Microbiology and cell-culture laboratories want to swirl flasks overnight while keeping them warm.
We need a benchtop incubating orbital shaker that one person can load and clean.

1. Volume: 1,500 a year.
2. Motion: a level 20 mm orbit, fixed by customers' protocols, at any speed from 20 to 450 rpm.
3. Load: 6.5 kg including holders. Room for four 1-litre flasks, each 131 mm across the base, 50 mm at the neck and 220 mm tall.
4. Our vessel holders need a table 330 mm square with two M4 threads in each side, 180 mm apart and 12 mm below its top.
5. Temperature: from 8 K above the room to 70 °C. The air goes from 20 to 60 °C within 30 minutes, fully loaded.
6. It must not creep across a dry bench, empty or full.
7. Size, including rear fittings: 520 mm wide, 800 mm deep and 500 mm high; 1,000 mm high when open. Mass: 40 kg at most.
8. The flasks stay in view. The chamber opens with one hand and at most 40 N, and stays open by itself. Opening it stops shaking and heating.
9. A failed temperature control must not overheat the chamber.
10. A 1.5-litre spill stays off the electrics and drains into a hose of 10 mm bore.
11. Surfaces are wiped with detergent and 70% ethanol.
12. Supply: 230 V through an IEC 60320 C14 inlet, at most 1,300 W. IP 30. USB type B and nine-pin serial sockets.
13. Duty: day and night for five years, mostly at up to 250 rpm.

We make laboratory equipment, with our own machining, sheet-metal, painting and assembly shops. Outside suppliers offer mouldings, castings, forgings, extrusions, pressings, printed parts, rubber, glass and electronics.

---

## What a 20 mm orbit does to the machine

I size the drive for 7.5 kg and 500 rpm, which leaves a reserve over the brief.

- Acceleration: (500 × 2π/60)² × 0.010 m = 27.4 m/s², or 2.8 g.
- The moving parts weigh about 3 kg: table 1.0, drive plate 1.3, the rest 0.7. With the load, (3 + 7.5) × 27.4 = 288 N turns with the crank.
- Grip on the bench: 35 kg × 9.81 × 0.5 = 172 N, taking a friction of 0.5.
- I also allow a careless 100 N pull on the handle and 150 N of leaning on the control panel.

Unbalanced, the machine would walk.

## Choices that set the layout

| Question | Chosen | Alternative, and why it loses |
|---|---|---|
| Keeping the table from spinning | One driven crank and two idlers of equal throw | Crossed slides reverse 54,000 times an hour at 450 rpm, on a 20 mm stroke that spreads grease poorly |
| Staying put | Rotating counterweight | Ballast: at 450 rpm and 6.5 kg, 9.5 × 22.2 = 211 N. With 1.5 in hand that takes 65 kg on the feet, so a 58 kg machine against the 40 kg allowed |
| Warming flasks | Air blown round the chamber | A heated table needs power leads that flex with every orbit, and heats only the flasks' bases |
| Seeing and loading | Clear hood, hinged at the top rear | A front door gives no access from above |

The drive lies under a spill tray. The heater and fans stand behind an inner wall, and the supply, relays and main board sit on the floor pan.

## Three cranks and half a load of balance

Each eccentric stands on two 6001 bearings in one cast base. A third bearing, in a housing under the drive plate, takes its pin. If one pin took all 288 N, 33 mm above the middle of the upper base bearing, the 12 mm journal would see 288 × 33 / 170 = 56 MPa. C45 yields at about 305 MPa, but the sharp shoulder beside the journal and the tilting load of tall flasks add to the stress, and have to be worked out before release.

The counterweight is an 8 mm steel half disc of 118 mm radius with a hub of 34 mm radius: 2/3 × (118³ − 34³) × 8 × 7.85e-6 = 67 kg mm. This balances the moving parts and about half of the load. What remains at 500 rpm is (10.5 − 6.7) × 27.4 = 104 N loaded, and about the same empty.

A 20 mm motor pulley drives a 120 mm crowned pulley through an elastic flat belt. With the belt's thickness the ratio is 121/21 = 5.8, so 500 rpm needs 2,880 rpm of a 3,000 rpm motor. A slotted disc on one idler reports the true speed, so belt slip is corrected.

## Four moving posts through a wet floor

Four 12 mm standoffs carry the table. Each circles inside a collar of 40 mm bore, with (40 − 12)/2 − 10 = 4 mm clear all round. A 66 mm silicone slinger on each standoff covers the 44 mm collar by at least 33 − 10 − 22 = 1 mm.

The tray falls 1° to a sump at the rear. It holds about 340 × 366 × 6.5 = 0.8 litres below its rim. Up to the squeezed seals, 5.5 mm higher, it holds another 442 × 426 × 5.5 = 1.0 litre. Collars and rear upstand rise above the seals, so any excess leaves outside the case.

## Hot air, kept off the fans

Two fans draw air from the top of the chamber and push it down a duct, past a finned heater and out through low slots. The fans come first, so they meet chamber air only. An aluminium shield stands between the heater and the wall.

Even if the flasks kept pace with the air, heating 6.5 kg of water by 40 K would take 6.5 × 4.2 × 40 = 1,090 kJ. That is 18 minutes at 1,000 W, which leaves 12 for the case and losses. An outlet sensor throttles the heater to keep its air within 25 K of the set point, so near 60 °C it gives less than 1,000 W; the warm-up has to be worked out again with the fans' real flow. A separate self-holding cut-out opens at 90 °C, and a two-pole relay parts the heater from the mains.

## A hood that rests shut and rests open

The hood and its handle weigh about 5.2 kg, centred 252 mm in front of the pivots. The bar is 494 mm from them, so lifting takes 5.2 × 9.81 × 252 / 494 = 26 N along its swing, or 30 N if pulled straight up. Shut, the two 100 N gas springs act 10.8 mm in front of the pivot: their 2.2 N m ease the lift a little, and 12.9 N m of weight holds the hood on its seals. Open, their lever is 65 mm: 13.1 N m against about 6 N m of weight. Magnets and reed switches tell the controller when the hood lifts.

## Pieces and processes at 1,500 a year

| Pieces | Material | Process, and what it asks |
|---|---|---|
| Sides, roof, rear cover, inner wall, air box, duct | DC01, 1.5 mm | Laser, brake where folded; one thickness, reliefs at bends |
| Pan, console stays | DC01, 3 mm | Laser, brake, zinc |
| Liners; hinge arms and outriggers | S355, 3 and 4 mm | Laser, brake; pivots reamed after bending |
| Table | 5052-H32, 3 mm | Laser, brake; open corners |
| Spill tray | 5052-H32, 1.5 mm | Pressed, with banks rising 1 in 3; flat lands for the welded upstand |
| Drive base | Cast iron | Sand-cast; draft, and all bearing seats bored in one set-up |
| Eccentrics | C45 | Turned on two axes, journals ground |
| Drive plate, counterweight | S235 | Laser |
| Bearing housings | 11SMnPb30 | Turned; seat and face in one chucking |
| Hood | Polycarbonate, 8 mm | Sawn and routed, polished, cemented |
| Console | ABS V0 | Injection-moulded; even 3 mm wall, draft, a slide for the switch |
| Hinge bar; handle | 6063-T6; stainless 303 | Extruded; sawn from bar |

Bought parts include the bearings, belt, motor, fans, heater, sensors, gas springs, 24 V supply, relays, mains switch and sockets.

## Building from the pan upwards

1. Press the bearings into the base, then fit eccentrics, pulley, counterweight and disc.
2. Screw feet, outriggers, drive and motor to the pan, and stretch on the belt. Tighten the upper housings while turning the cranks by hand, so each housing stays where its pin puts it.
3. Fit electrics, console, left side, tray with its hose, right side and liners.
4. Lower in the inner wall with its fans, duct and heater. Close the roof and rear cover.
5. Fit slingers, table, seals and hood.

## Check against the brief

| Need | Verdict |
|---|---|
| 1 Volume | Processes suit it; not costed |
| 2 Orbit and speed | Orbit met, 2 × 10 mm; speed met by ratio, 450 × 121/21 = 2,593 of 3,000 rpm; the torque needed under full load to be worked out, smoothness at 20 rpm to be tested |
| 3 Load and room | Drive sized for 7.5 kg; flasks fit, with 244 mm clear at the front necks |
| 4 Holders | Met: 330 mm square, two M4 threads in each side, 180 mm apart and 12 mm below the top |
| 5 Temperature | Range to be tested; warm-up to be worked out again with the fans' real flow, then tested |
| 6 No creep | 104 N against 172 N by calculation; the friction is assumed, a tall load also rocks the machine, and the counterweight turns 50 mm ahead of the table's centre, which twists it; both to be worked out, then tested |
| 7 Size and mass | Met: about 467 × 707 × 430 mm, 707 + 55 = 762 mm deep with the outriggers, 871 mm open; about 35 kg, to be weighed |
| 8 Hood | Met by calculation, 30 N at most, and it stays open; stopping to be tested |
| 9 Overheating | Separate cut-out fitted; to be tested |
| 10 Spill | Met by volume, about 1.8 litres; the rear outlet has a barb for the 10 mm hose; splashing from a moving table to be tested |
| 11 Wiping | Ethanol crazes acrylic, so the hood is polycarbonate, and the keys' PET foil runs on, clear, over the display's acrylic filter. The hood's cemented edges and painted surfaces to be tested with ethanol and detergent |
| 12 Supply and sockets | Mains and serial sockets met; the USB socket has its opening, but belongs to the main board's own layout; 1,120 W. Vents are 2.0 and 2.2 mm wide; IP 30 to be tested |
| 13 Duty | To be tested, bearings and belt. With all the sideways load on one crank at 250 rpm, the upper base bearing carries 72 × 46/13 = 255 N of its 5.1 kN rating; the tilting of tall flasks adds to this. That share, and the fans' life in hot air, are still to be calculated |

About 95 N on the open hood's bar may lift the front feet (estimate, to be tested). That is less than the 100 N I allow for, so two outriggers reach 100 mm behind the rear feet, 2 mm clear of the bench. With the bar 864 mm up, they add 35 × 9.81 × 100 / 864 = 40 N, so the machine tips over at about 135 N. Each outrigger then carries 35 × 9.81 / 2 = 172 N at its tip, 77 mm behind the flat of the pan, and its 28 × 4 mm section sees 172 × 77 / 75 = 177 MPa, half of what S355 bears.

The first two points stay open; the rest are trade-offs I accept:

- The case's first sway is estimated at 18 Hz, about twice the top speed; this also needs a test.
- Leaning with 150 N on one end of the console can put 150 × 63 / 45 = 210 MPa into one stay, which may bend it. The stays must become thicker or wider, or be made of S355.
- Changing the belt means unscrewing the case from the pan, and the tray is rinsed in place.
- The drain leaves 46 mm above the bench, so the vessel it empties into must stand lower.
- The sloping front costs height over the table's front edge.

design.py (build123d, millimetres) builds the pieces and their assembly, and ends with product, the parts list, where each made piece names the folder of its shop programs. Its other words: bodies: what moves as one, the first standing still; joins: how the copies of a body hold; joints: a tree, each at 0 in the pose drawn; flexible: thin and springy; stops: copies that meet at the end of a range; loops: pins that close a linkage; couples: gears, screws, belts and cables; followers: pushed along until they touch; springs: their two ends; order: each copy with the way it comes from, and how far; show: about six seconds of the product at work; tube: a soft hose that may be pinched shut; pushed: stays until it is moved on; in_place: wound, tied or threaded where it sits; carries: the load of its use; yearly: how many are made in a year; spec: the ratings, loads, sizes and flows of such a product; harnesses: wires and cables with their ends, holds and runs, cut to length. Part 1 of 3:

FILE: design.py
"""Benchtop incubating orbital shaker: 20 mm orbit, 10 to 500 rpm, 1000 W, under a polycarbonate hood."""
from functools import cache
from math import acos, atan2, copysign, cos, degrees, radians, sin, tan

from build123d import *


UP, DOWN, FRONT, REAR, LEFT, RIGHT = (0, 0, 1), (0, 0, -1), (0, -1, 0), (0, 1, 0), (-1, 0, 0), (1, 0, 0)
HANDS = (-1, 1)
ON, UNDER = (Align.CENTER, Align.CENTER, Align.MIN), (Align.CENTER, Align.CENTER, Align.MAX)
CLEAR = {3: 3.4, 4: 4.5, 5: 5.5, 6: 6.6}  # clearance holes
SINK = {4: 8.96, 5: 11.2}  # heads of ISO 10642
CLINCH = {3: (4.2, 6.3, 1.5), 4: (5.4, 7.9, 2), 5: (6.4, 8.7, 2), 6: (8.7, 11, 4)}  # self-clinching nuts: shank, body, height
SHEET, BRACKET, PLATE, ARM = 1.5, 2, 3, 4
EDGE_BREAK = 0.3  # brushed on to the cut edges of large blanks before bending; drawn square

# Case
HALF, FLOOR, SILL = 230, 18, 102
BEVEL_HIGH, BEVEL_IN = 12, 5
SEAM_Y, SEAM_LEAN = 121, 13
CREST_Y, CREST_Z, TOWER_DEEP, LEAN, ROOF_SLOPE = 507, 429, 100, 7.5, 14
SILL_WIDE, SILL_CORNER, SLIT_Z = 25, 20, 409
BACK_Y, BACK_HALF, LEG_X = 649.5, 195, 174  # rear bay
PAN_Z, PAN_HALF, PORT_TOP = FLOOR + SHEET, 222, 88
PAN_TOP, PORT_Y = PAN_Z + PLATE, BACK_Y - SHEET
SEAL, SEAL_GAP, SEAL_X, SEAL_FRONT, SEAL_TOP = 8, 5.5, 225, 109, 405
FOOT, FOOT_PAD, FOOT_X, FOOT_Y = 40, 3, 168, (130, 620)
OUTRIGGER_X, OUTRIGGER_WIDE, OUTRIGGER_Y, OUTRIGGER_FALL = 132, 28, (572, 650, 720), 11  # front, bend and tip

# Chamber
RIM = SILL + SHEET  # the tray's rim, on which the seals stand
WALL_Y, WALL_HALF, WALL_LOW, WALL_TOP, LINER_X = 536, 211.5, RIM + 1, 419, 216.5
WALL_BACK = WALL_Y + SHEET
LOW_SLOT, LOW_PITCH, LOW_SLOTS_Z = (62.5, 5), (67.5, 12), 177.5
BOX_Y, BOX_HALF, BOX_TOP, BOX_LOW, BOX_HEEL = 433, 134, 402, 357, 337
BOX_SLOT, BOX_PITCH, BOX_SLOTS_Z = (79.5, 4.5), (85.5, 8), 381.5
DUCT_HALF, DUCT_DEEP, DUCT_LOW, DUCT_TOP, EAR = 135, 55, 135, 403, 22
DUCT_Y = WALL_BACK + DUCT_DEEP / 2
FAN, FAN_DEEP, FAN_HOLES, FAN_X, FAN_Z = 60, 25, 50, 70, 370
HEATER_Z, HEATER_LEGS, GROMMET_Z, OUTLET_Z, CUT_OUT_CAP, CUT_OUT_HOLES = 258, 78, 326, 175, 16, 30
SHIELD_Y, SHIELD_LOW, SHIELD_TOP, SHIELD_EAR = WALL_BACK + 5, 203, 315, 50
TRAY_HALF, TRAY_FRONT, TRAY_HOLE = 227, SEAL_FRONT, 4
UPSTAND_X, UPSTAND_Y, UPSTAND_FRONT, UPSTAND_HIGH, WELD_LAND = 222.5, WALL_BACK + 5.5, 468, 19, 5  # outside the liners and behind the wall
TONGUE_X, TONGUE_Y = DUCT_HALF + 8, WALL_BACK + DUCT_DEEP + 6  # the tray reaches under the duct
TRAY_REAR, CORNER_PAD = TONGUE_Y + WELD_LAND, HALF - SHEET - UPSTAND_X
TUB_FLOOR, TUB_Y, TUB_Z, TUB_FALL, TUB_RUN = (340, 366), 324, 95.5, 1, 3  # its banks rise 1 in TUB_RUN
COLLAR, COLLAR_BORE, COLLAR_LOW, COLLAR_TOP, SLINGER, SLINGER_THICK, SLINGER_GAP = 44, 40, 93, 120, 66, 3, 1.5
SUMP, SUMP_DEEP, DRAIN_Y, PIPE, PIPE_BORE, PIPE_DROP, PIPE_BEND, PIPE_RUN, WELD_GAP = 30, 3, 475, 10, 8, 44, 35, 60, 0.2
HOSE, HOSE_LAP, HOSE_FREE, OUTLET, OUTLET_NECK = 14, 18, 84, 12, 12

# Table and drive
TABLE, TABLE_Y, TABLE_TOP, TABLE_RIM, POSTS, CLAMP_HOLES = 330, 283, 154, 20, 137, 180
THROW = 10
SHAFTS = [(0, 233), (-105, 365), (105, 365)]  # the driven one, then the idlers
BORE, RACE, RACE_WIDE, SHOULDER, LIP = 12, 28, 8, 16, 24  # bearing 6001
JOURNAL, RACE_SEAT, LEAD_IN = BORE - 0.01, RACE - 0.01, 0.5  # g6 and M7: the load turns with the shaft, so only the outer rings are tight
BASE_HIGH, BASE_PLATE, BASE_STOCK, WELL, SEAT, SPACER, FORK_TAP = 30, 10, 2, 44, 5.5, 5, 8
CLIP_SEAT, CLIP, CLIP_GROOVE = SEAT + 2 * RACE_WIDE + SPACER, 1.2, 29.4  # DIN 472
CHEEK, CHEEK_HIGH, CHEEK_Z = 40, 9, 54
CHEEK_TOP = CHEEK_Z + CHEEK_HIGH
CHEEK_HOLES = [(-9, s * 10.5) for s in HANDS]
PULLEY, PINION, BELT, BELT_WIDE, PULLEY_HOLES, CROWN = 120, 20, 1, 6, 26, 0.3  # 6 to 1
BELT_Z, BELT_TRACK, FLANGE = CHEEK_Z + CHEEK_HIGH / 2, BELT_WIDE + 0.6, 2
WEIGHT_R, WEIGHT_HUB, WEIGHT = 118, 34, 8  # 67 kg mm: balances the table and half of the rated load
HOUSING, HOUSING_HIGH, HOUSING_HOLES, CARRIER_Z, CARRIER = 48, 10, 19, 82, 5
STANDOFF, STANDOFF_HIGH = 12, TABLE_TOP - PLATE - CARRIER_Z - CARRIER
GROOVE, GROOVE_WIDE, GROOVE_Z = STANDOFF - 1, SLINGER_THICK + 0.2, COLLAR_TOP + SLINGER_GAP - CARRIER_Z - CARRIER  # for the slinger
MOTOR, MOTOR_D, MOTOR_HIGH, MOTOR_Z, MOTOR_SHAFT, MOTOR_HOLES = (-150, SHAFTS[0][1]), 58, 25, 50, 6, 20
DISC_R, DISC, FORK = 32, 1, (SHAFTS[1][0], SHAFTS[1][1] + 50)

# Hood
PANE, HOOD_IN, HOOD_OPEN = 8, 219.5, 94
HOOD_OUT = HOOD_IN + PANE
HOOD_LINE = [(476, 427), (156, 404.5), (82, 140), (112, RIM + SEAL_GAP)]  # hinge edge, brow, lip, chin
PIVOT_Y, PIVOT_Z, PIN, BUSH, BUSH_GAP = 490, 418, 6, 7, 1.5
SLEEVE, SLEEVE_BORE, SLEEVE_HOLE = 7.9, 4.2, 8  # round the arms' screws
BAR_HALF, BAR_DEEP, BAR_HIGH, BAR_TOP, BAR_SCREW_X = 201, 20, 21, 430, 183
ARM_INSET, ARM_END, ARM_SCREW_Z, BALL_Z, BALL_OUT = 17, 322, 394, (150, 347), 12
HANDLE, HANDLE_LONG, HANDLE_X, HANDLE_UP, HANDLE_OFF, HANDLE_POST, HANDLE_SEAT, HANDLE_TAP = 14, 311, 125, 27, 30, 10, 4.5, 8.5
MAGNET, MAGNET_X, MAGNET_UP = 10, 122, 16

# Console: x as in the product, y up the slope from its ridge, z square to its face
RIDGE, SLOPE, SKIN, DRAFT = (69.5, 132.3), 36, 3, 1
CONSOLE_HALF, NOSE, CORNER, NOSE_FOOT, CORNER_FOOT, LEDGE_Y, EDGE = 230.3, (76, -139), -94, -24, 31, 105, 5
FOIL, FOIL_OUTLINE = 0.3, [(141, -17), (141, -105.5), (71, -126)]
WINDOW, WINDOW_AT, FILTER, GROUP = (206, 21), (-6, -51.5), 1, 64.7
KEY, KEY_RISE, KEY_FLANK, KEY_TRAVEL = 13, 0.6, 1.1, 0.3  # each key's rim is embossed in the foil
KEY_CAP, KEY_HOLE = 7, 15
KEYS = [(-122, -61.5)] + [(x + k * GROUP, y) for k in (-1, 0, 1) for x, y in ((-12, -77.5), (6, -77.5), (6, -95.5))]
READOUTS = [(WINDOW_AT[0] + k * GROUP, WINDOW_AT[1]) for k in (-1, 0, 1)]
ROCKER_AT, ROCKER_HOLE, ROCKER_RECESS, ROCKER_SWING, ROCKER_HALF, ROCKER_HEEL = (80, 69), (19.2, 13), 1.5, 24, 7.3, -4.4
PCB, KEY_BOARD_Z, KEY_BOARD = 1.6, -11.5, [(-136, -106), (108, -26)]
KEY_BOSSES = [(-126, -79), (-126, -32), (-6, -32), (102, -32), *((-10.5 + k * GROUP, -94) for k in (-1, 0, 1))]
STAY_X, STAY_WIDE, STAY_Z, STAY_Y, STAY_BOSSES = 157, 30, -17, 22, (-25, -55)

# Inside the mains switch, from the rocker's pivot
SWITCH_WELL, SWITCH_FLOOR, POLE_PITCH, PARTITION = (17, 10.4), -14, 5.6, 1
STEM, STEM_LONG, PLUNGER, PLUNGER_SHANK = (5.2, 4.2), 8.5, 2.6, 6
COIL, COIL_WIRE, COIL_RATE, COIL_FREE, COIL_SEAT = 2.4, 0.3, 0.9, 9, 1.5
FULCRUM, FULCRUM_DEEP, BLADE, BLADE_TILT, HORN = 2.6, 11.5, (15, 4, 0.6), 12, 4.8

# Electrics on the pan
MAIN_BOARD, MAIN_AT, MAIN_HOLES = (140, 90), (-110, PORT_Y - PLATE - 46, PAN_Z + 12), (130, 66)
USB_X, SERIAL_X, SERIAL_Y, JACK_POSTS = -35, 20, 47, 25
SUPPLY, SUPPLY_AT = (97, 99, 30), (90, 480, PAN_TOP)
RELAY_AT, SAFETY_AT, SAFETY_HOLES, INLET_AT = (60, 605, PAN_TOP), (110, 600, PAN_TOP), 60, (150, PORT_Y, 55)
EARTH_X, EARTH_Y, LOCK_WASHER = (182, 166, 150), 572, 0.5


def at(point, way=UP, x=None):
    """A place whose z axis points along way."""
    return Plane(point, x_dir=x, z_dir=way).location


def tower_y(z):
    return CREST_Y - (CREST_Z - z) * tan(radians(LEAN))


def seam_y(z):
    return SEAM_Y - (SILL - z) * tan(radians(SEAM_LEAN))


def roof_z(y):
    return CREST_Z - (y - CREST_Y) * tan(radians(ROOF_SLOPE))


def ring_of(centre, r, n=3, start=0):
    return [(centre[0] + r * cos(radians(start + 360 * k / n)), centre[1] + r * sin(radians(start + 360 * k / n))) for k in range(n)]


def square_of(centre, wide, deep):
    return [(centre[0] + i * wide / 2, centre[1] + j * deep / 2) for i in HANDS for j in HANDS]


def both(half):
    """A symmetric outline from its right half."""
    return [*half, *((-x, y) for x, y in reversed(half))]


def hood_pane(k):
    """The outer face of the top (0), front (1) or chin (2): origin at its upper edge, y down the pane, z inward."""
    a, b = (Vector(0, *p) for p in HOOD_LINE[k:k + 2])
    return Plane(a, RIGHT, Vector(RIGHT).cross(b - a)), (b - a).length


def hood_mitre(k):
    """Half the turn of the hood at the upper edge of pane k; the chin's lower edge (3) is cut level."""
    if k == 3:
        return -hood_pane(2)[0].y_dir.get_angle(Vector(DOWN))
    return hood_pane(k - 1)[0].y_dir.get_angle(hood_pane(k)[0].y_dir) / 2 if k in (1, 2) else 0


def strut_ends(angle=0):
    """Both balls of a gas spring, in the plane x = 0, with the hood lifted by angle."""
    low, high = (Vector(0, tower_y(BALL_Z[1]) - ARM_INSET, z) for z in BALL_Z)
    pivot = Vector(0, PIVOT_Y, PIVOT_Z)
    return low, pivot + (high - pivot).rotate(Axis.X, -angle)


ROOF = Plane((0, CREST_Y, CREST_Z), RIGHT, (0, sin(radians(ROOF_SLOPE)), cos(radians(ROOF_SLOPE))))
TAIL = Vector(0, cos(radians(LEAN)), -sin(radians(LEAN)))
PANEL = Plane((0, *RIDGE), RIGHT, (0, -sin(radians(SLOPE)), cos(radians(SLOPE))))
CHEEK_FACE = Plane(PANEL.from_local_coords((CONSOLE_HALF, 0, 0)), z_dir=Vector(RIGHT) + PANEL.z_dir * tan(radians(DRAFT)))
ROCKER_CENTRE = CHEEK_FACE.intersect(Axis((0, *ROCKER_AT), RIGHT))
ROCKER = Plane(ROCKER_CENTRE, CHEEK_FACE.z_dir.cross(Vector(REAR)), CHEEK_FACE.z_dir).offset(-ROCKER_RECESS)
ROCKER_OFF, BLADE_OPEN = Rot(0, ROCKER_SWING / 2, 0), Pos(0, 0, -FULCRUM_DEEP) * Rot(0, -BLADE_TILT, 0)
STEMS, BLADES = ([ROCKER.location * Pos(0, s * POLE_PITCH / 2) * pose for s in HANDS] for pose in (ROCKER_OFF, BLADE_OPEN))
PLUNGER_LEAN = radians(ROCKER_SWING / 2 + BLADE_TILT)
PLUNGER_REACH = (FULCRUM_DEEP * cos(radians(BLADE_TILT)) - PLUNGER / 2) / cos(PLUNGER_LEAN)
COIL_LOW = PLUNGER_SHANK - PLUNGER_REACH
BOX_FALL = Vector(0, WALL_Y - BOX_Y - SHEET - 0.5, BOX_HEEL - BOX_LOW)
BOX_FLOOR = Plane(Vector(0, WALL_Y, BOX_HEEL) - BOX_FALL, RIGHT, Vector(RIGHT).cross(BOX_FALL))
TUB = Plane((0, TUB_Y, TUB_Z), RIGHT, (0, sin(radians(TUB_FALL)), cos(radians(TUB_FALL))))
DRAIN = TUB.location * Pos(0, DRAIN_Y - TUB_Y, SHEET - SUMP_DEEP)
PIPE_END = DRAIN * at((0, PIPE_RUN, -PIPE_DROP), REAR, RIGHT)
HOSE_KNEE = (PIPE_END * Pos(0, 0, HOSE_FREE / 2)).position
PORT = at((0, PORT_Y, HOSE_KNEE.Z), REAR, RIGHT)
HOSE_ENDS = [PIPE_END * Pos(0, 0, -HOSE_LAP), PORT * Pos(0, 0, -OUTLET_NECK - 1) * Rot(180, 0, 0)]
STRUT_LOW, STRUT_HIGH = strut_ends()
STRUT_LONG = (STRUT_HIGH - STRUT_LOW).length
STROKE = (strut_ends(HOOD_OPEN)[1] - STRUT_LOW).length - STRUT_LONG
BALL_X = LINER_X - BALL_OUT
CRANKS = [Pos(x, y, CHEEK_Z) for x, y in SHAFTS]
CRANK_POSTS = [(x + THROW, y) for x, y in SHAFTS]
TABLE_POSTS, COLLARS = (square_of((x, TABLE_Y), POSTS, POSTS) for x in (THROW, 0))
TABLE_PLACE = Pos(THROW, TABLE_Y, TABLE_TOP)
HANDLE_PLACE = hood_pane(1)[0].location * Pos(0, hood_pane(1)[1] - HANDLE_UP, 0)

# Places of fasteners: z points out of the head
FEET = [at((s * FOOT_X, y, PAN_Z)) for s in HANDS for y in FOOT_Y]
FOOT_SCREWS = [foot * Pos(0, 0, -7) * Rot(180, 0, 0) for foot in FEET]
OUTRIGGER_SCREWS = [at((s * OUTRIGGER_X, y, PAN_Z - ARM), DOWN) for s in HANDS for y in (582, 630)]
SIDE_SCREWS = [at((s * 213, y, FLOOR), DOWN) for s in HANDS for y in (150, 340, 535)]
STAY_SCREWS = [at((s * STAY_X, STAY_Y + dy, PAN_Z), DOWN) for s in HANDS for dy in (18, 36)]
BASE_HOLES = [(s * x, y) for s in HANDS for x, y in ((40, 255), (62, 378))]
BASE_SCREWS = [at((*p, PAN_Z), DOWN) for p in BASE_HOLES]
MOUNT_SCREWS = [at((*p, PAN_TOP + BRACKET)) for p in square_of(MOTOR, 34, 104)]
MOTOR_SCREWS = [at((*p, MOTOR_Z + BRACKET)) for p in ring_of(MOTOR, MOTOR_HOLES, 4, 45)]
SUPPLY_SCREWS = [at((SUPPLY_AT[0], SUPPLY_AT[1] + s * 27.5, PAN_Z), DOWN) for s in HANDS]
RELAY_SCREWS = [at((RELAY_AT[0], RELAY_AT[1] + s * 24, PAN_TOP + 3)) for s in HANDS]
SAFETY_SCREWS = [at((SAFETY_AT[0], SAFETY_AT[1] + s * SAFETY_HOLES / 2, PAN_TOP + 3)) for s in HANDS]
INLET_SCREWS = [at((INLET_AT[0] + s * 18, PORT_Y + 3, INLET_AT[2]), REAR) for s in HANDS]
BOARD_POSTS = [at((*p, PAN_Z)) for p in square_of(MAIN_AT, *MAIN_HOLES)]
BOARD_SCREWS = [post * Pos(0, 0, 12 + PCB) for post in BOARD_POSTS]
SHAFT_SCREWS = [at((*p, PAN_TOP + SEAT - 1.2), DOWN) for p in SHAFTS] + [at((*p, CARRIER_Z + 1.2)) for p in CRANK_POSTS]
WEIGHT_SCREWS = [CRANKS[0] * Pos(*p, CHEEK_HIGH + WEIGHT) for p in CHEEK_HOLES]
PULLEY_SCREWS = [CRANKS[0] * Pos(*p, CHEEK_HIGH + WEIGHT) for p in ring_of((0, 0), PULLEY_HOLES, 3, 60)]
DISC_SCREWS = [CRANKS[1] * Pos(*p, CHEEK_HIGH + DISC) for p in CHEEK_HOLES]
FORK_SCREWS = [at((FORK[0] + s * 10, FORK[1], PAN_TOP + BASE_HIGH + 3)) for s in HANDS]
HOUSING_SCREWS = [at((*p, CARRIER_Z + CARRIER)) for post in CRANK_POSTS for p in ring_of(post, HOUSING_HOLES, 3, 90)]
STANDOFF_SCREWS = [at((*p, CARRIER_Z), DOWN) for p in TABLE_POSTS]
TABLE_SCREWS = [at((*p, TABLE_TOP)) for p in TABLE_POSTS]
HOLDER_SCREWS = [TABLE_PLACE * Rot(0, 0, 90 * k) * at((TABLE / 2, s * CLAMP_HOLES / 2, -12), RIGHT) for k in range(4) for s in HANDS]  # M4; they come with a vessel holder
TRAY_SCREWS = [at((s * 210, y, RIM)) for s in HANDS for y in (135, 425)]
LINER_SCREWS = [at((s * HALF, y, z), (s, 0, 0)) for s in HANDS for y, z in ((523, 307), (507, 146))]
WALL_SCREWS = [at((s * 203, WALL_Y, z), FRONT) for s in HANDS for z in (155, 374)]
DUCT_SCREWS = [at((s * 146, WALL_Y, z), FRONT) for s in HANDS for z in (144, 254)]
BOX_SCREWS = [at((s * 146, WALL_Y - SHEET, z), FRONT) for s in HANDS for z in (346, 394)]
BOX_FLOOR_SCREWS = [at((s * 15, WALL_Y - SHEET, BOX_HEEL + 13), FRONT) for s in HANDS]
FANS = [at((s * FAN_X, WALL_BACK, FAN_Z), REAR, LEFT) for s in HANDS]
FAN_SCREWS = [fan * Pos(*p, FAN_DEEP) for fan in FANS for p in square_of((0, 0), FAN_HOLES, FAN_HOLES)]
HEATER, CUT_OUT = (at((DUCT_HALF, y, z), RIGHT, UP) for y, z in ((DUCT_Y, HEATER_Z), (DUCT_Y + 10, FAN_Z)))  # the cut-out's cap stands in the air from the chamber
HEATER_NUTS = [HEATER * Pos(s * HEATER_LEGS / 2, 0) for s in HANDS]
CUT_OUT_SCREWS = [CUT_OUT * Pos(s * CUT_OUT_HOLES / 2, 0, 0.6) for s in HANDS]
SHIELD_SCREWS = [at((s * DUCT_HALF, SHIELD_Y + 9, HEATER_Z + dz), (s, 0, 0)) for s in HANDS for dz in (-15, 15)]
OUTLET_SENSOR = at((SHEET - DUCT_HALF, DUCT_Y, OUTLET_Z), RIGHT, UP)
GROMMET = at((-DUCT_HALF, DUCT_Y, GROMMET_Z), LEFT)
AIR_SENSOR, PROBE_SOCKET = (at((x, WALL_Y, z), FRONT, RIGHT) for x, z in ((-180, 340), (-183, 376)))
EARTHED = [*(("Pan-1", at((x, EARTH_Y, PAN_Z)), PLATE) for x in EARTH_X), ("Duct-1", at((DUCT_HALF + EAR / 2, WALL_BACK, 188), REAR), SHEET),
           ("Upstand-1", at((100, TONGUE_Y - SHEET, RIM + UPSTAND_HIGH / 2 + 1), REAR), SHEET), ("Rear cover-1", at((165, BACK_Y, 345), FRONT), SHEET)]
EARTH_STUDS, EARTH_LUGS = [stud for _, stud, _ in EARTHED], [stud * Pos(0, 0, t) for _, stud, t in EARTHED]
EARTH_NUTS = [lug * Pos(0, 0, 0.8) for lug in EARTH_LUGS]
ROOF_SCREWS = [ROOF.location * Pos(s * 220, y) for s in HANDS for y in (25, 80)]
EAVES_SCREWS = [at((s * 120, BACK_Y, roof_z(BACK_Y) - 12), REAR) for s in HANDS]
BACK_SCREWS = [at(Vector(s * 211, tower_y(z) + TOWER_DEEP, z) + TAIL * SHEET, TAIL) for s in HANDS for z in (60, 220, 380)]
LEG_SCREWS = [at((s * (LEG_X + 9), BACK_Y, INLET_AT[2]), REAR) for s in HANDS]
BAR_SCREWS = [at((x, PIVOT_Y + 3, BAR_TOP)) for x in (-BAR_SCREW_X, BAR_SCREW_X, 0)]  # outer two clear of the pins
PIVOTS = [at((s * BAR_HALF, PIVOT_Y, PIVOT_Z), (s, 0, 0)) for s in HANDS]
ARM_SCREWS, STUD_SCREWS = ([at((s * (HOOD_OUT + ARM), tower_y(z) - ARM_INSET, z), (s, 0, 0)) for s in HANDS] for z in (ARM_SCREW_Z, BALL_Z[1]))
LOW_STUDS, HIGH_STUDS = ([at(ball + (s * x, 0, 0), (-s, 0, 0)) for s in HANDS] for ball, x in ((STRUT_LOW, LINER_X), (STRUT_HIGH, HOOD_IN - ARM)))
HANDLE_SCREWS = [HANDLE_PLACE * Pos(s * HANDLE_X, 0, PANE + 0.8) for s in HANDS]
KEY_BOARD_SCREWS = [PANEL.location * Pos(*p, KEY_BOARD_Z - PCB) * Rot(180, 0, 0) for p in KEY_BOSSES]
CONSOLE_SCREWS = [PANEL.location * Pos(s * STAY_X, y, STAY_Z - PLATE) * Rot(180, 0, 0) for s in HANDS for y in STAY_BOSSES]
LEDGE = Plane((0, LEDGE_Y, SILL), RIGHT, (0, RIDGE[1] - SILL, LEDGE_Y - RIDGE[0]))
REEDS = [LEDGE.location * Pos(s * (MAGNET_X - 6), -14, -SKIN) * Rot(180, 0, 0) for s in HANDS]
WALL_TIES = [at((s * 175.5, WALL_BACK, z), REAR, RIGHT) for s in HANDS for z in (204, 274.5)]
PAN_TIES = [at((x, y, PAN_TOP), UP, RIGHT) for x, y in ((190, 160), (190, 265), (190, 370), (190, 475), (-120, 75), (-192, 175), (-192, 295), (-175, 430))]
PAN_TIES += [at((25, 555, PAN_TOP), UP, REAR)]

# Self-clinching nuts: their thread, the sheet that takes them (left and right), their screws, and how far behind the heads they sit
SIDES, LINERS, STAYS = ("Left side-1", "Right side-1"), ("Left liner-1", "Right liner-1"), ("Console stay-1", "Console stay-2")
CLINCHED = [
    (3, SIDES, TRAY_SCREWS + ROOF_SCREWS + BACK_SCREWS, 2 * SHEET), (3, ["Roof-1"], EAVES_SCREWS, 2 * SHEET), (3, ["Heat shield-1"], SHIELD_SCREWS, 2 * SHEET),
    (3, ["Inner wall-1"], FAN_SCREWS, FAN_DEEP + SHEET), (3, ["Inner wall-1"], BOX_FLOOR_SCREWS, 2 * SHEET),
    (3, ["Duct-1"], DUCT_SCREWS, 2 * SHEET), (3, ["Duct-1"], BOX_SCREWS, 3 * SHEET), (3, ["Duct-1"], CUT_OUT_SCREWS, 0.6 + SHEET),
    (4, ["Table-1"], HOLDER_SCREWS, PLATE), (4, STAYS, STAY_SCREWS, 2 * PLATE), (4, ["Roof-1"], BAR_SCREWS[2:], BAR_HIGH + SHEET),
    (4, ["Pan-1"], SIDE_SCREWS, SHEET + PLATE), (4, ["Pan-1"], MOUNT_SCREWS, BRACKET + PLATE), (4, ["Pan-1"], RELAY_SCREWS + SAFETY_SCREWS, 3 + PLATE), (5, ["Pan-1"], FOOT_SCREWS, 7 + PLATE),
    (4, LINERS, WALL_SCREWS, SHEET + PLATE), (4, LINERS, BAR_SCREWS[:2], BAR_HIGH + SHEET + PLATE), (6, LINERS, LOW_STUDS, PLATE),
    (4, ["Pan-1"], LEG_SCREWS, SHEET + PLATE), (4, ["Pan-1"], OUTRIGGER_SCREWS, ARM + PLATE),
]
NUTS = {d: [(sheets[-(screw.position.X > 0)], screw * Pos(0, 0, -t) * Rot(180, 0, 0)) for size, sheets, places, t in CLINCHED if size == d for screw in places] for d in CLINCH}
# Toothed washers, by what presses them: they lock the earth nuts, and cut the paint to earth inner wall, roof and sides; drawn plain
TOOTHED = {d: [(f"{job}-{n}", place) for job, places in jobs for n, place in enumerate(places, 1)]
           for d, jobs in ((3, (("Duct screw", DUCT_SCREWS), ("Eaves screw", EAVES_SCREWS))), (4, (("Earth nut", EARTH_NUTS), ("Side screw", SIDE_SCREWS))))}


# Features
def holes(places, d, depth=12, sink=None, point=False):
    """Holes from each place inward, countersunk if sink is given."""
    with BuildPart(mode=Mode.PRIVATE) as drill:
        Cylinder(d / 2, depth, align=UNDER)
        if sink:
            Cone(0, sink / 2, sink / 2, align=UNDER)
        if point:
            with Locations((0, 0, -depth)):
                Cone(0, d / 2, 0.3 * d, align=UNDER)
    add([place * drill.part for place in places], mode=Mode.SUBTRACT)


def clinch_holes(sheet, own=Pos()):
    for d, nuts in NUTS.items():
        if places := [own * place for name, place in nuts if name == sheet]:
            holes(places, CLINCH[d][0], PLATE)
    if lugs := [own * lug for lug, (name, *_) in zip(EARTH_LUGS, EARTHED) if name == sheet]:
        holes(lugs, 4, PLATE)


def plate(plane, outline, t):
    with BuildPart() as sheet:
        with BuildSketch(plane):
            Polygon(*outline, align=None)
        extrude(amount=t, dir=plane.z_dir)
    return sheet.part


def flange(plane, a, b, t, *legs, wider=0):
    """Folds the edge a-b of a sheet that lies on plane, to the left of a-b, with an inside radius of t and a relief
    at each end. Each leg is (angle, length), measured between the sharp corners of the face on plane."""
    a, b = (plane.from_local_coords(p) for p in (a, b))
    along, long = (b - a).normalized(), (b - a).length
    backs = [t * (2 if angle > 0 else 1) * tan(radians(abs(angle) / 2)) for angle, _ in legs] + [0]
    edge = Plane((a + b) / 2 + plane.z_dir * t / 2, along, along.cross(plane.z_dir)).offset(-backs[0])
    extrude(Face.make_rect(long + 6 * t, t, edge), backs[0] + t, edge.z_dir, mode=Mode.SUBTRACT)
    for k, (angle, leg) in enumerate(legs):
        centre = Pos(0, copysign(1.5 * t, angle))
        revolve(Face.make_rect(long, t, edge), Axis((edge.location * centre).position, along * -copysign(1, angle)), abs(angle))
        edge = Plane(edge.location * centre * Rot(-angle, 0, 0) * centre.inverse())
        flat = leg - backs[k] - backs[k + 1]
        extrude(Face.make_rect(long + 2 * wider, t, edge), flat, edge.z_dir)
        edge = edge.offset(flat)


def turned(*steps, bore=0):
    """A round piece about z from its (diameter, z) corners."""
    with BuildPart() as piece:
        with BuildSketch(Plane.XZ):
            Polygon((bore / 2, steps[0][1]), *((d / 2, z) for d, z in steps), (bore / 2, steps[-1][1]), align=None)
        revolve(axis=Axis.Z)
    return piece.part


def make_ring(outer, inner, high):
    return turned((outer, 0), (outer, high), bore=inner)


# Case
@cache
def make_left_side():
    plane, knee = Plane.YZ.offset(-HALF), FLOOR + BEVEL_HIGH
    eaves = lambda y: roof_z(y) - SHEET / cos(radians(ROOF_SLOPE))
    crest, rear = tower_y(eaves(CREST_Y)), tower_y(roof_z(CREST_Y + TOWER_DEEP)) + TOWER_DEEP
    heel, nook = tower_y(knee) + TOWER_DEEP, tower_y(SILL)
    bevel = degrees(atan2(BEVEL_IN, BEVEL_HIGH))
    with BuildPart() as side:
        with BuildSketch(plane) as outline:
            Polygon((seam_y(knee), knee), (heel, knee), (rear, eaves(rear)), (crest, eaves(crest)), (nook, SILL), (SEAM_Y, SILL), align=None)
            fillet(outline.vertices().sort_by_distance((nook, SILL, 0))[0], SILL_CORNER)
        extrude(amount=SHEET)
        flange(plane, (seam_y(knee), knee), (heel - 3, knee), SHEET, (bevel, Vector(BEVEL_IN, BEVEL_HIGH).length), (90 - bevel, 22))
        flange(plane, (tower_y(knee + 4) + TOWER_DEEP, knee + 4), (tower_y(eaves(rear) - 4) + TOWER_DEEP, eaves(rear) - 4), SHEET, (90, 30))
        flange(plane, (rear - 4, eaves(rear - 4)), (crest + 3, eaves(crest + 3)), SHEET, (90, 17))
        flange(plane, (tower_y(CREST_Z - 10), CREST_Z - 10), (tower_y(SILL + 22), SILL + 22), SHEET, (90, 10))
        flange(plane, (nook - 22, SILL), (SEAM_Y, SILL), SHEET, (90, SILL_WIDE))
        with BuildSketch(plane):
            with Locations((tower_y(SLIT_Z) + 19, SLIT_Z)):
                SlotOverall(22, SHEET)
        extrude(amount=SHEET, mode=Mode.SUBTRACT)
        holes(SIDE_SCREWS + LINER_SCREWS, CLEAR[4], 3)
        clinch_holes("Left side-1")
    return side.part


def make_right_side():
    return mirror(make_left_side(), Plane.YZ)


def make_pan():
    plane, bay, cheek = Plane.XY.offset(PAN_Z), BACK_HALF - 3.5, HALF - 2.5
    seam, step = seam_y(FLOOR + BEVEL_HIGH) - 0.5, tower_y(PAN_Z) + TOWER_DEEP - 0.5
    with BuildPart() as pan:
        with BuildSketch(plane) as outline:
            Polygon(*both([(NOSE[0] - 1, NOSE_FOOT + 5), (cheek, CORNER_FOOT + 4), (cheek, seam), (PAN_HALF, seam), (PAN_HALF, step), (bay, step), (bay, PORT_Y)]), align=None)
            fillet(outline.vertices().filter_by(lambda v: v.Y < PORT_Y - 1), 2)
            with Locations((SUPPLY_AT[0], 410), (0, 90)):
                with GridLocations(7, 1, 16, 1):
                    SlotOverall(24, 2.2, rotation=90, mode=Mode.SUBTRACT)  # cooling air, IP 30
        extrude(amount=PLATE)
        flange(plane, (bay, PORT_Y), (-bay, PORT_Y), PLATE, (90, PORT_TOP - PAN_Z))
        with BuildSketch(Plane.XZ.offset(-PORT_Y)):
            with Locations((INLET_AT[0], INLET_AT[2])):
                RectangleRounded(27.5, 31.5, 2)  # IEC 60320 C14 with a fuse drawer
            with Locations((MAIN_AT[0] + USB_X, MAIN_AT[2] + PCB + 6)):
                RectangleRounded(15, 14, 1.5)  # USB type B
            with Locations((MAIN_AT[0] + SERIAL_X, MAIN_AT[2] + PCB + 6.5)):
                RectangleRounded(34, 15, 1.5)  # D-sub, nine pins
            with Locations((0, PORT.position.Z)):
                Circle(OUTLET / 2 + 0.25)
        extrude(amount=PLATE, mode=Mode.SUBTRACT)
        clinch_holes("Pan-1")
        holes(INLET_SCREWS, 3)
        holes(STAY_SCREWS, CLEAR[4])
        holes(SUPPLY_SCREWS, CLEAR[3])
        holes(BASE_SCREWS, CLEAR[6])
        holes(BOARD_SCREWS, 4.2, 15)
        holes(PAN_TIES, 5)
    return pan.part


def make_outrigger():
    """Its tip hangs 2 mm above the bench, and catches the machine when the open hood is pushed back."""
    plane, half, (front, bend, tip) = Plane((0, 0, PAN_Z), LEFT, DOWN), OUTRIGGER_WIDE / 2, OUTRIGGER_Y
    with BuildPart() as outrigger:
        add(plate(plane, both([(half, front), (half, bend)]), ARM))
        flange(plane, (half, bend), (-half, bend), ARM, (OUTRIGGER_FALL, (tip - bend) / cos(radians(OUTRIGGER_FALL))))
        fillet(outrigger.faces().sort_by(Axis.Y)[-1].edges().sort_by(SortBy.LENGTH)[:2], 5)
        holes([Pos(-OUTRIGGER_X, 0) * screw for screw in OUTRIGGER_SCREWS], CLEAR[4])
    return outrigger.part


def make_roof():
    plane, eaves = Plane(ROOF.origin, LEFT, -ROOF.z_dir), (PORT_Y - CREST_Y) / cos(radians(ROOF_SLOPE))
    half = BACK_HALF - 2 * SHEET - 3.5
    with BuildPart() as roof:
        add(plate(plane, both([(HALF - 3, 0), (HALF - 3, TOWER_DEEP - 2), (BACK_HALF, TOWER_DEEP - 2), (BACK_HALF, eaves)]), SHEET))
        flange(plane, (-BAR_HALF, 0), (BAR_HALF, 0), SHEET, (90 + ROOF_SLOPE, CREST_Z - BAR_TOP + BAR_HIGH), (-90, CREST_Y - PIVOT_Y + 8))
        flange(plane, (half, eaves), (-half, eaves), SHEET, (90 - ROOF_SLOPE, 20))
        holes(ROOF_SCREWS, CLEAR[3], 3)
        holes(BAR_SCREWS[:2], CLEAR[4], BAR_HIGH + 3)
        clinch_holes("Roof-1")
    return roof.part


def make_rear_cover():
    """It laps over the pan's and the roof's flanges, and comes off alone. Its legs are screwed to the pan and brace the tower."""
    back, wing = Plane.XZ.offset(-BACK_Y), Plane.YZ.offset(-BACK_HALF)
    top, neck = roof_z(BACK_Y) - 2, BACK_Y - 10
    low, high = ((tower_y(z) + TOWER_DEEP + SHEET / cos(radians(LEAN)), z) for z in (FLOOR, roof_z(CREST_Y + TOWER_DEEP) - 2))
    with BuildPart() as cover:
        add(plate(back, [(0, PORT_TOP - 8), (0, top), (-BACK_HALF, top), (-BACK_HALF, FLOOR), (-LEG_X, FLOOR), (-LEG_X, PORT_TOP - 8)], SHEET))
        flange(back, (-BACK_HALF, top), (-BACK_HALF, FLOOR), SHEET, (90, BACK_Y - neck))
        add(plate(wing, [(neck, FLOOR), (neck, top), high, low], SHEET))
        flange(wing, high, low, SHEET, (-90, 31.5))
        fillet(cover.edges().group_by(Axis.X)[0].filter_by(Axis((0, 0, 0), TAIL)), 5)  # the free corners, where a hand lifts the machine
        with BuildSketch(back):
            with Locations((-90, 350), (-90, 125)):
                with GridLocations(8, 1, 16, 1):
                    SlotOverall(40, 2, rotation=90)  # IP 30
        extrude(amount=SHEET, mode=Mode.SUBTRACT)
        holes(BACK_SCREWS + EAVES_SCREWS, CLEAR[3], 3)
        holes(LEG_SCREWS, CLEAR[4], 3)
        mirror(about=Plane.YZ)
        clinch_holes("Rear cover-1")
    return cover.part


def make_seal():
    """Soft EPDM foam along the tray's rim and up the tower; the hood's weight squeezes it by 30%."""
    with BuildPart() as seal:
        with BuildSketch(Plane.YZ):
            with BuildLine():
                FilletPolyline((SEAL_FRONT, RIM), (tower_y(RIM), RIM), (tower_y(SEAL_TOP), SEAL_TOP), radius=SILL_CORNER)
                offset(amount=SEAL, side=Side.LEFT)
            make_face()
        extrude(amount=SEAL / 2, both=True)
    return seal.part


def make_corner_pad():
    """It seats the seal's bend, and closes the basin between the seal and the upstand."""
    top, rear = RIM + UPSTAND_HIGH, UPSTAND_FRONT + 20
    with BuildPart() as pad:
        with BuildSketch(Plane.YZ) as outline:
            Polygon((SEAL_FRONT, RIM - 1), (rear, RIM - 1), (rear, top), (tower_y(top), top), (tower_y(RIM), RIM), (SEAL_FRONT, RIM), align=None)
            fillet(outline.vertices().sort_by_distance((tower_y(RIM), RIM, 0))[0], SILL_CORNER)
            with Locations((tower_y(RIM) - 13, RIM)):
                Rectangle(rear, top, align=Align.MIN, mode=Mode.INTERSECT)
        extrude(amount=CORNER_PAD / 2, both=True)
    return pad.part


def make_front_seal():
    """The same foam, under the hood's chin; the slit along the hinge stays open as the chamber's vent."""
    with BuildPart() as seal:
        Box(2 * SEAL_X - SEAL, SEAL, SEAL, align=ON)
    return seal.part


# Chamber
@cache
def make_left_liner():
    """It carries both ends of a gas spring's push: the lower ball, and on a tab the hinge bar."""
    plane, back, top = Plane.YZ.offset(-LINER_X - PLATE), WALL_BACK + PLATE, BAR_TOP - BAR_HIGH - SHEET
    front, rear, neck, nose, tip = tower_y(top), back - 2 * PLATE, BAR_HALF + 5, PIVOT_Y - 6, BAR_SCREW_X - 9
    tab = [(neck, rear), (neck - 10, rear), (tip, front), (tip, nose), (BAR_HALF - 2, nose), (BAR_HALF - 2, front - 7), (neck, front)]
    with BuildPart() as liner:
        add(plate(plane, [(tower_y(WALL_LOW), WALL_LOW), (back, WALL_LOW), (back, top), (front, top), (front, top - 4 * PLATE)], PLATE))
        flange(plane, (back, WALL_LOW), (back, top - 2 * PLATE), PLATE, (90, 24))
        flange(plane, (rear, top), (front, top), PLATE, (90, LINER_X + PLATE - neck))
        add(plate(Plane((0, 0, top), LEFT, DOWN), tab, PLATE))
        holes(LINER_SCREWS, 7.1, 15)
        clinch_holes("Left liner-1")
    return liner.part


def make_right_liner():
    return mirror(make_left_liner(), Plane.YZ)


def make_inner_wall():
    with BuildPart() as wall:
        with BuildSketch(Plane.XZ.offset(-WALL_BACK)):
            with Locations((0, (WALL_TOP + WALL_LOW) / 2)):
                RectangleRounded(2 * WALL_HALF, WALL_TOP - WALL_LOW, 2)
            with Locations((0, LOW_SLOTS_Z)):
                with GridLocations(*LOW_PITCH, 4, 4):
                    SlotOverall(*LOW_SLOT, mode=Mode.SUBTRACT)
            with Locations(*((s * FAN_X, FAN_Z) for s in HANDS)):
                Circle(FAN / 2 - 2, mode=Mode.SUBTRACT)
        extrude(amount=SHEET)
        holes(WALL_SCREWS, CLEAR[4])
        holes(DUCT_SCREWS + BOX_SCREWS, CLEAR[3])
        clinch_holes("Inner wall-1")
        holes(WALL_TIES, 5)
        holes([AIR_SENSOR, PROBE_SOCKET], 8.2)
    return wall.part


def make_air_box():
    front, wing, neck = Plane((0, BOX_Y, 0), LEFT, REAR), Plane.YZ.offset(-BOX_HALF), BOX_Y + 10
    top, ear = BOX_TOP - 2 * SHEET, WALL_Y - SHEET
    with BuildPart() as box:
        add(plate(front, [(0, BOX_LOW), (BOX_HALF, BOX_LOW), (BOX_HALF, BOX_TOP), (0, BOX_TOP)], SHEET))
        flange(front, (BOX_HALF, BOX_LOW), (BOX_HALF, top), SHEET, (90, neck - BOX_Y))
        flange(front, (BOX_HALF - 2 * SHEET, BOX_TOP), (0, BOX_TOP), SHEET, (90, WALL_Y - BOX_Y - 0.3))
        add(plate(wing, [(neck, BOX_LOW), (ear - 5, BOX_HEEL), (ear, BOX_HEEL), (ear, BOX_TOP), (neck, BOX_TOP)], SHEET))
        flange(wing, (ear, BOX_HEEL), (ear, BOX_TOP), SHEET, (-90, EAR - 2))
        holes(BOX_SCREWS, CLEAR[3], 3)
        mirror(about=Plane.YZ)
        with BuildSketch(front):
            with Locations((0, BOX_SLOTS_Z)):
                with GridLocations(*BOX_PITCH, 3, 4):
                    SlotOverall(*BOX_SLOT)
        extrude(amount=SHEET, mode=Mode.SUBTRACT)
    return box.part


def make_air_box_floor():
    plane, run, half = BOX_FLOOR, BOX_FALL, BOX_HALF - SHEET - 0.3
    with BuildPart() as floor:
        add(plate(plane, both([(half, 0), (half, run.length - 0.6)]), SHEET))
        flange(plane, (28, run.length), (-28, run.length), SHEET, (run.get_angle(Vector(UP)), 21))
        holes(BOX_FLOOR_SCREWS, CLEAR[3], 3)
    return floor.part


def make_duct():
    plane, inset = Plane.XZ.offset(-WALL_BACK - DUCT_DEEP), 2 * SHEET
    with BuildPart() as duct:
        add(plate(plane, both([(DUCT_HALF, DUCT_LOW), (DUCT_HALF, DUCT_TOP)]), SHEET))
        for s, low, high in ((1, DUCT_LOW + inset, DUCT_TOP - inset), (-1, DUCT_TOP - inset, DUCT_LOW + inset)):
            flange(plane, (s * DUCT_HALF, low), (s * DUCT_HALF, high), SHEET, (90, DUCT_DEEP - SHEET), (-90, EAR - 2))
        for s, z in ((1, DUCT_TOP), (-1, DUCT_LOW)):
            flange(plane, (s * (DUCT_HALF - inset), z), (-s * (DUCT_HALF - inset), z), SHEET, (90, DUCT_DEEP - 0.3), wider=1.2)
        clinch_holes("Duct-1")
        holes(HEATER_NUTS, 12.5)
        holes([GROMMET], 14)
        holes([CUT_OUT], CUT_OUT_CAP + 0.5)
        holes([OUTLET_SENSOR], 8.2)
        holes(SHIELD_SCREWS, CLEAR[3])
    return duct.part


def make_heat_shield():
    """Bright aluminium with an air gap to the chamber's wall; its top screens the fans and their leads from the heater."""
    plane, half, ear = Plane((0, SHIELD_Y, 0), LEFT, REAR), DUCT_HALF - SHEET, SHIELD_EAR / 2
    with BuildPart() as shield:
        add(plate(plane, both([(half, SHIELD_LOW), (half, SHIELD_TOP)]), SHEET))
        flange(plane, (half, SHIELD_TOP), (-half, SHIELD_TOP), SHEET, (90, DUCT_Y - SHIELD_Y))
        for s in HANDS:
            flange(plane, (s * half, HEATER_Z - s * ear), (s * half, HEATER_Z + s * ear), SHEET, (90, 15))
        clinch_holes("Heat shield-1")
    return shield.part


def make_insulation():
    with BuildPart() as mat:
        with BuildSketch():
            RectangleRounded(2 * DUCT_HALF - 10, DUCT_TOP - DUCT_LOW - 20, 5)
        extrude(amount=10)
    return mat.part


@cache
def tray_form():
    """What lies under the tray: a tub that falls toward a sump."""
    high, bank = 12, 12 * TUB_RUN
    with BuildPart() as form:
        with Locations((0, (TRAY_FRONT + TRAY_REAR) / 2, SILL)):
            Box(2 * TRAY_HALF + 80, TRAY_REAR - TRAY_FRONT + 80, 40, align=UNDER)
        with BuildSketch(TUB.offset(high).rotated((180, 0, 0))):
            RectangleRounded(TUB_FLOOR[0] + 2 * bank, TUB_FLOOR[1] + 2 * bank, 20 + bank)
        extrude(amount=high, taper=degrees(atan2(bank, high)), mode=Mode.SUBTRACT)
        with Locations(DRAIN * Pos(0, 0, -SHEET)):
            Cone(SUMP / 2, SUMP / 2 + 4 * TUB_RUN, 4, align=ON, mode=Mode.SUBTRACT)
        fillet(form.edges().filter_by(lambda e: abs(e.center().X) < TRAY_HALF and TRAY_FRONT < e.center().Y < TRAY_REAR and abs((e % 0).Z) < 0.1), 10)
    return form.part


def make_tray():
    """Its rim runs under the seals, the liners, the wall and the duct. Upstand and collars stand higher than the seals, so what it can't hold runs off outside."""
    step, tongue = UPSTAND_Y + WELD_LAND, TONGUE_X + WELD_LAND
    with BuildPart() as tray:
        add(Pos(0, 0, SHEET) * tray_form())
        add(tray_form(), mode=Mode.SUBTRACT)
        with BuildSketch() as outline:
            Polygon(*both([(TRAY_HALF, TRAY_FRONT), (TRAY_HALF, step), (tongue, step), (tongue, TRAY_REAR)]), align=None)
            fillet(outline.vertices(), 3)
        extrude(amount=2 * SILL, mode=Mode.INTERSECT)
        holes([at((*p, RIM)) for p in COLLARS], COLLAR + WELD_GAP)
        holes(TRAY_SCREWS, TRAY_HOLE)  # with room to grow when it is hot
        holes([DRAIN * Pos(0, 0, 1)], PIPE + WELD_GAP)
    return tray.part


def make_upstand():
    plane, top = Plane((0, TONGUE_Y, 0), RIGHT, FRONT), RIM + UPSTAND_HIGH
    legs = [(90, TONGUE_Y - UPSTAND_Y), (-90, UPSTAND_X - TONGUE_X), (90, UPSTAND_Y - UPSTAND_FRONT)]
    with BuildPart() as upstand:
        add(plate(plane, both([(TONGUE_X, RIM), (TONGUE_X, top)]), SHEET))
        flange(plane, (TONGUE_X, RIM), (TONGUE_X, top), SHEET, *legs)
        flange(plane, (-TONGUE_X, top), (-TONGUE_X, RIM), SHEET, *legs)
        clinch_holes("Upstand-1")
    return upstand.part


def make_collar():
    return make_ring(COLLAR, COLLAR_BORE, COLLAR_TOP - COLLAR_LOW)


def make_slinger():
    """Stretched into a standoff's groove, it covers the collar all round the orbit."""
    return make_ring(SLINGER, GROOVE - 0.5, SLINGER_THICK)


def make_drain_pipe():
    """Its mouth is flush with the sump's floor."""
    with BuildPart() as pipe:
        with BuildLine(Plane.YZ):
            FilletPolyline((0, 0), (0, -PIPE_DROP), (PIPE_RUN, -PIPE_DROP), radius=PIPE_BEND)
        with BuildSketch():
            Circle(PIPE / 2)
            Circle(PIPE_BORE / 2, mode=Mode.SUBTRACT)
        sweep()
    return pipe.part


def make_table():
    plane, half, inset = Plane((0, 0, 0), LEFT, DOWN), TABLE / 2, 2 * PLATE
    with BuildPart() as table:
        add(plate(plane, both([(half, -half), (half, half)]), PLATE))
        for turn in range(0, 360, 90):
            a, b = (Vector(half, s * (half - inset)).rotate(Axis.Z, turn) for s in HANDS)
            flange(plane, a, b, PLATE, (90, TABLE_RIM), wider=PLATE - 0.3)
        clinch_holes("Table-1", TABLE_PLACE.inverse())
        holes([Pos(*p) for p in square_of((0, 0), POSTS, POSTS)], CLEAR[4], sink=SINK[4])
    return table.part


# Drive
@cache
def drive_base_casting(stock=0):
    """The base as cast, about the driven shaft, with stock under it and on the wells."""
    wells = [(x - SHAFTS[0][0], y - SHAFTS[0][1]) for x, y in SHAFTS]
    fork = (FORK[0] - SHAFTS[0][0], FORK[1] - SHAFTS[0][1])
    with BuildPart() as base:
        with BuildSketch(Plane.XY.offset(-BASE_STOCK)) as outline:
            Polygon((22, -32), (138, wells[2][1] - 15), (138, wells[2][1] + 32), (fork[0] + 55, wells[2][1] + 32), (fork[0] + 28, fork[1] + 28),
                    (fork[0] - 33, fork[1] + 28), (-138, wells[1][1] - 15), (-22, -32), align=None)
            fillet(outline.vertices(), 15)
        extrude(amount=BASE_PLATE + BASE_STOCK, taper=2)
        with Locations(*((*p, BASE_PLATE) for p in wells)):
            Cone(WELL / 2 + 1, WELL / 2 + 1 - (BASE_HIGH - BASE_PLATE + stock) / 20, BASE_HIGH - BASE_PLATE + stock, align=ON)
        with Locations((*fork, BASE_PLATE)):
            Cone(18, 18 - (BASE_HIGH - BASE_PLATE + stock) / 20, BASE_HIGH - BASE_PLATE + stock, align=ON)
        fillet([wire.edge() for wire in base.faces().filter_by(Plane.XY).sort_by(SortBy.AREA)[-2].inner_wires()], 3)
        if not stock:
            split(bisect_by=Plane.XY)
    return base.part


def make_drive_base():
    own = Pos(-SHAFTS[0][0], -SHAFTS[0][1], -PAN_TOP)
    wells = [own * Pos(*p, PAN_TOP + BASE_HIGH) for p in SHAFTS]
    with BuildPart() as base:
        add(drive_base_casting())
        holes(wells, RACE_SEAT, BASE_HIGH - SEAT, RACE + 2 * LEAD_IN)
        holes(wells, LIP, BASE_HIGH)
        holes([well * Pos(0, 0, CLIP_SEAT + CLIP + 0.1 - BASE_HIGH) for well in wells], CLIP_GROOVE, CLIP + 0.1)
        holes([own * screw for screw in BASE_SCREWS], 6, 15)
        holes([own * screw * Pos(0, 0, -3) for screw in FORK_SCREWS], 3, FORK_TAP, point=True)
    return base.part


ECCENTRIC_LOW, ECCENTRIC_TOP = PAN_TOP + SEAT + 0.3 - CHEEK_Z, CARRIER_Z - 0.3 - CHEEK_Z  # short of the inner rings' faces, so that the washers clamp these
ECCENTRIC_SEAT, PIN_SEAT, TAP_DEEP = PAN_TOP + CLIP_SEAT - CHEEK_Z, CARRIER_Z - RACE_WIDE - CHEEK_Z, 12

def make_eccentric():
    with BuildPart() as shaft:
        add(turned((JOURNAL - 1, ECCENTRIC_LOW), (JOURNAL, ECCENTRIC_LOW + 0.5), (JOURNAL, ECCENTRIC_SEAT), (SHOULDER, ECCENTRIC_SEAT), (SHOULDER, 0),
                   (CHEEK - 0.02, 0), (CHEEK - 0.02, CHEEK_HIGH)))
        with Locations((THROW, 0)):
            add(turned((SHOULDER, CHEEK_HIGH), (SHOULDER, PIN_SEAT), (JOURNAL, PIN_SEAT), (JOURNAL, ECCENTRIC_TOP - 0.5),
                       (JOURNAL - 1, ECCENTRIC_TOP)))
        holes([at((0, 0, ECCENTRIC_LOW), DOWN), at((THROW, 0, ECCENTRIC_TOP))], 5, TAP_DEEP, point=True)
        holes([Pos(*p, CHEEK_HIGH) for p in CHEEK_HOLES], 5, CHEEK_HIGH)
    return shaft.part


def belt_groove(d, z):
    """The corners of a flanged belt track whose middle lies at z."""
    low, high, rim = z - BELT_TRACK / 2, z + BELT_TRACK / 2, d + 2 * FLANGE
    return [(rim, z - CHEEK_HIGH / 2), (rim, low), (d, low), (d, high), (rim, high), (rim, z + CHEEK_HIGH / 2)]


def make_pulley():
    """Its crown steers the belt."""
    edge = PULLEY / 2 - CROWN
    with BuildPart() as pulley:
        with BuildSketch(Plane.XZ):
            with BuildLine():
                Polyline((edge, 0), (CHEEK / 2, 0), (CHEEK / 2, CHEEK_HIGH), (edge, CHEEK_HIGH))
                ThreePointArc((edge, CHEEK_HIGH), (PULLEY / 2, CHEEK_HIGH / 2), (edge, 0))
            make_face()
        revolve(axis=Axis.Z)
        holes([Pos(*p, CHEEK_HIGH) for p in ring_of((0, 0), PULLEY_HOLES, 3, 60)], 4)
    return pulley.part


PINION_HUB, PINION_HIGH, SET_SCREW_Z = 18, CHEEK_HIGH + 8, CHEEK_HIGH + 4


def make_motor_pulley():
    with BuildPart() as pulley:
        add(turned(*belt_groove(PINION, CHEEK_HIGH / 2), (PINION_HUB, CHEEK_HIGH), (PINION_HUB, PINION_HIGH), bore=MOTOR_SHAFT))
        holes([at((PINION_HUB / 2, 0, SET_SCREW_Z), RIGHT)], 4, PINION_HUB / 2)
    return pulley.part


def make_counterweight():
    with BuildPart() as weight:
        with BuildSketch() as outline:
            Circle(WEIGHT_R)
            split(bisect_by=Plane.YZ, keep=Keep.BOTTOM)
            Circle(WEIGHT_HUB)
            fillet(outline.vertices().filter_by(lambda v: abs(v.X) < 0.1), 6)
            with Locations((THROW, 0)):
                Circle(SHOULDER / 2 + 0.25, mode=Mode.SUBTRACT)
        extrude(amount=WEIGHT)
        holes([Pos(*p, WEIGHT) for p in CHEEK_HOLES], CLEAR[5], sink=SINK[5])
        holes([Pos(*p, WEIGHT) for p in ring_of((0, 0), PULLEY_HOLES, 3, 60)], CLEAR[4], sink=SINK[4])
    return weight.part


def make_speed_disc():
    with BuildPart() as disc:
        with BuildSketch():
            Circle(DISC_R)
            with PolarLocations(DISC_R - 5, 30):
                SlotOverall(6, 2.5, mode=Mode.SUBTRACT)
            with Locations((THROW, 0)):
                Circle(SHOULDER / 2 + 0.25, mode=Mode.SUBTRACT)
            with Locations(*CHEEK_HOLES):
                Circle(CLEAR[5] / 2, mode=Mode.SUBTRACT)
        extrude(amount=DISC)
    return disc.part


def make_outer_spacer():
    return make_ring(RACE - 0.2, LIP, SPACER)


def make_inner_spacer():
    return make_ring(SHOULDER, BORE + 0.2, SPACER)


def make_bearing_housing():
    with BuildPart() as housing:
        add(make_ring(HOUSING, LIP, HOUSING_HIGH))
        holes([Pos(0, 0, HOUSING_HIGH)], RACE_SEAT, RACE_WIDE, RACE_SEAT + 2 * LEAD_IN)
        holes([Pos(*p, HOUSING_HIGH) for p in ring_of((0, 0), HOUSING_HOLES, 3, 90)], 4)
    return housing.part


def make_drive_plate():
    own, (_, front), (right, rear) = Pos(-THROW, -TABLE_Y, -CARRIER_Z), SHAFTS[0], SHAFTS[2]
    with BuildPart() as carrier:
        with BuildSketch() as outline:
            Polygon(*both([(POSTS / 2 + 13, front - TABLE_Y - 33), (right + 36, rear - TABLE_Y + 31)]), align=None)
            fillet(outline.vertices(), 12)
            with Locations((0, 35)):
                RectangleRounded(96, 100, 25, mode=Mode.SUBTRACT)
        extrude(amount=CARRIER)
        holes([own * Pos(*p, CARRIER_Z + CARRIER) for p in CRANK_POSTS], LIP - 1)
        holes([own * screw for screw in HOUSING_SCREWS], 5)
        holes([own * screw for screw in STANDOFF_SCREWS], CLEAR[6])
    return carrier.part
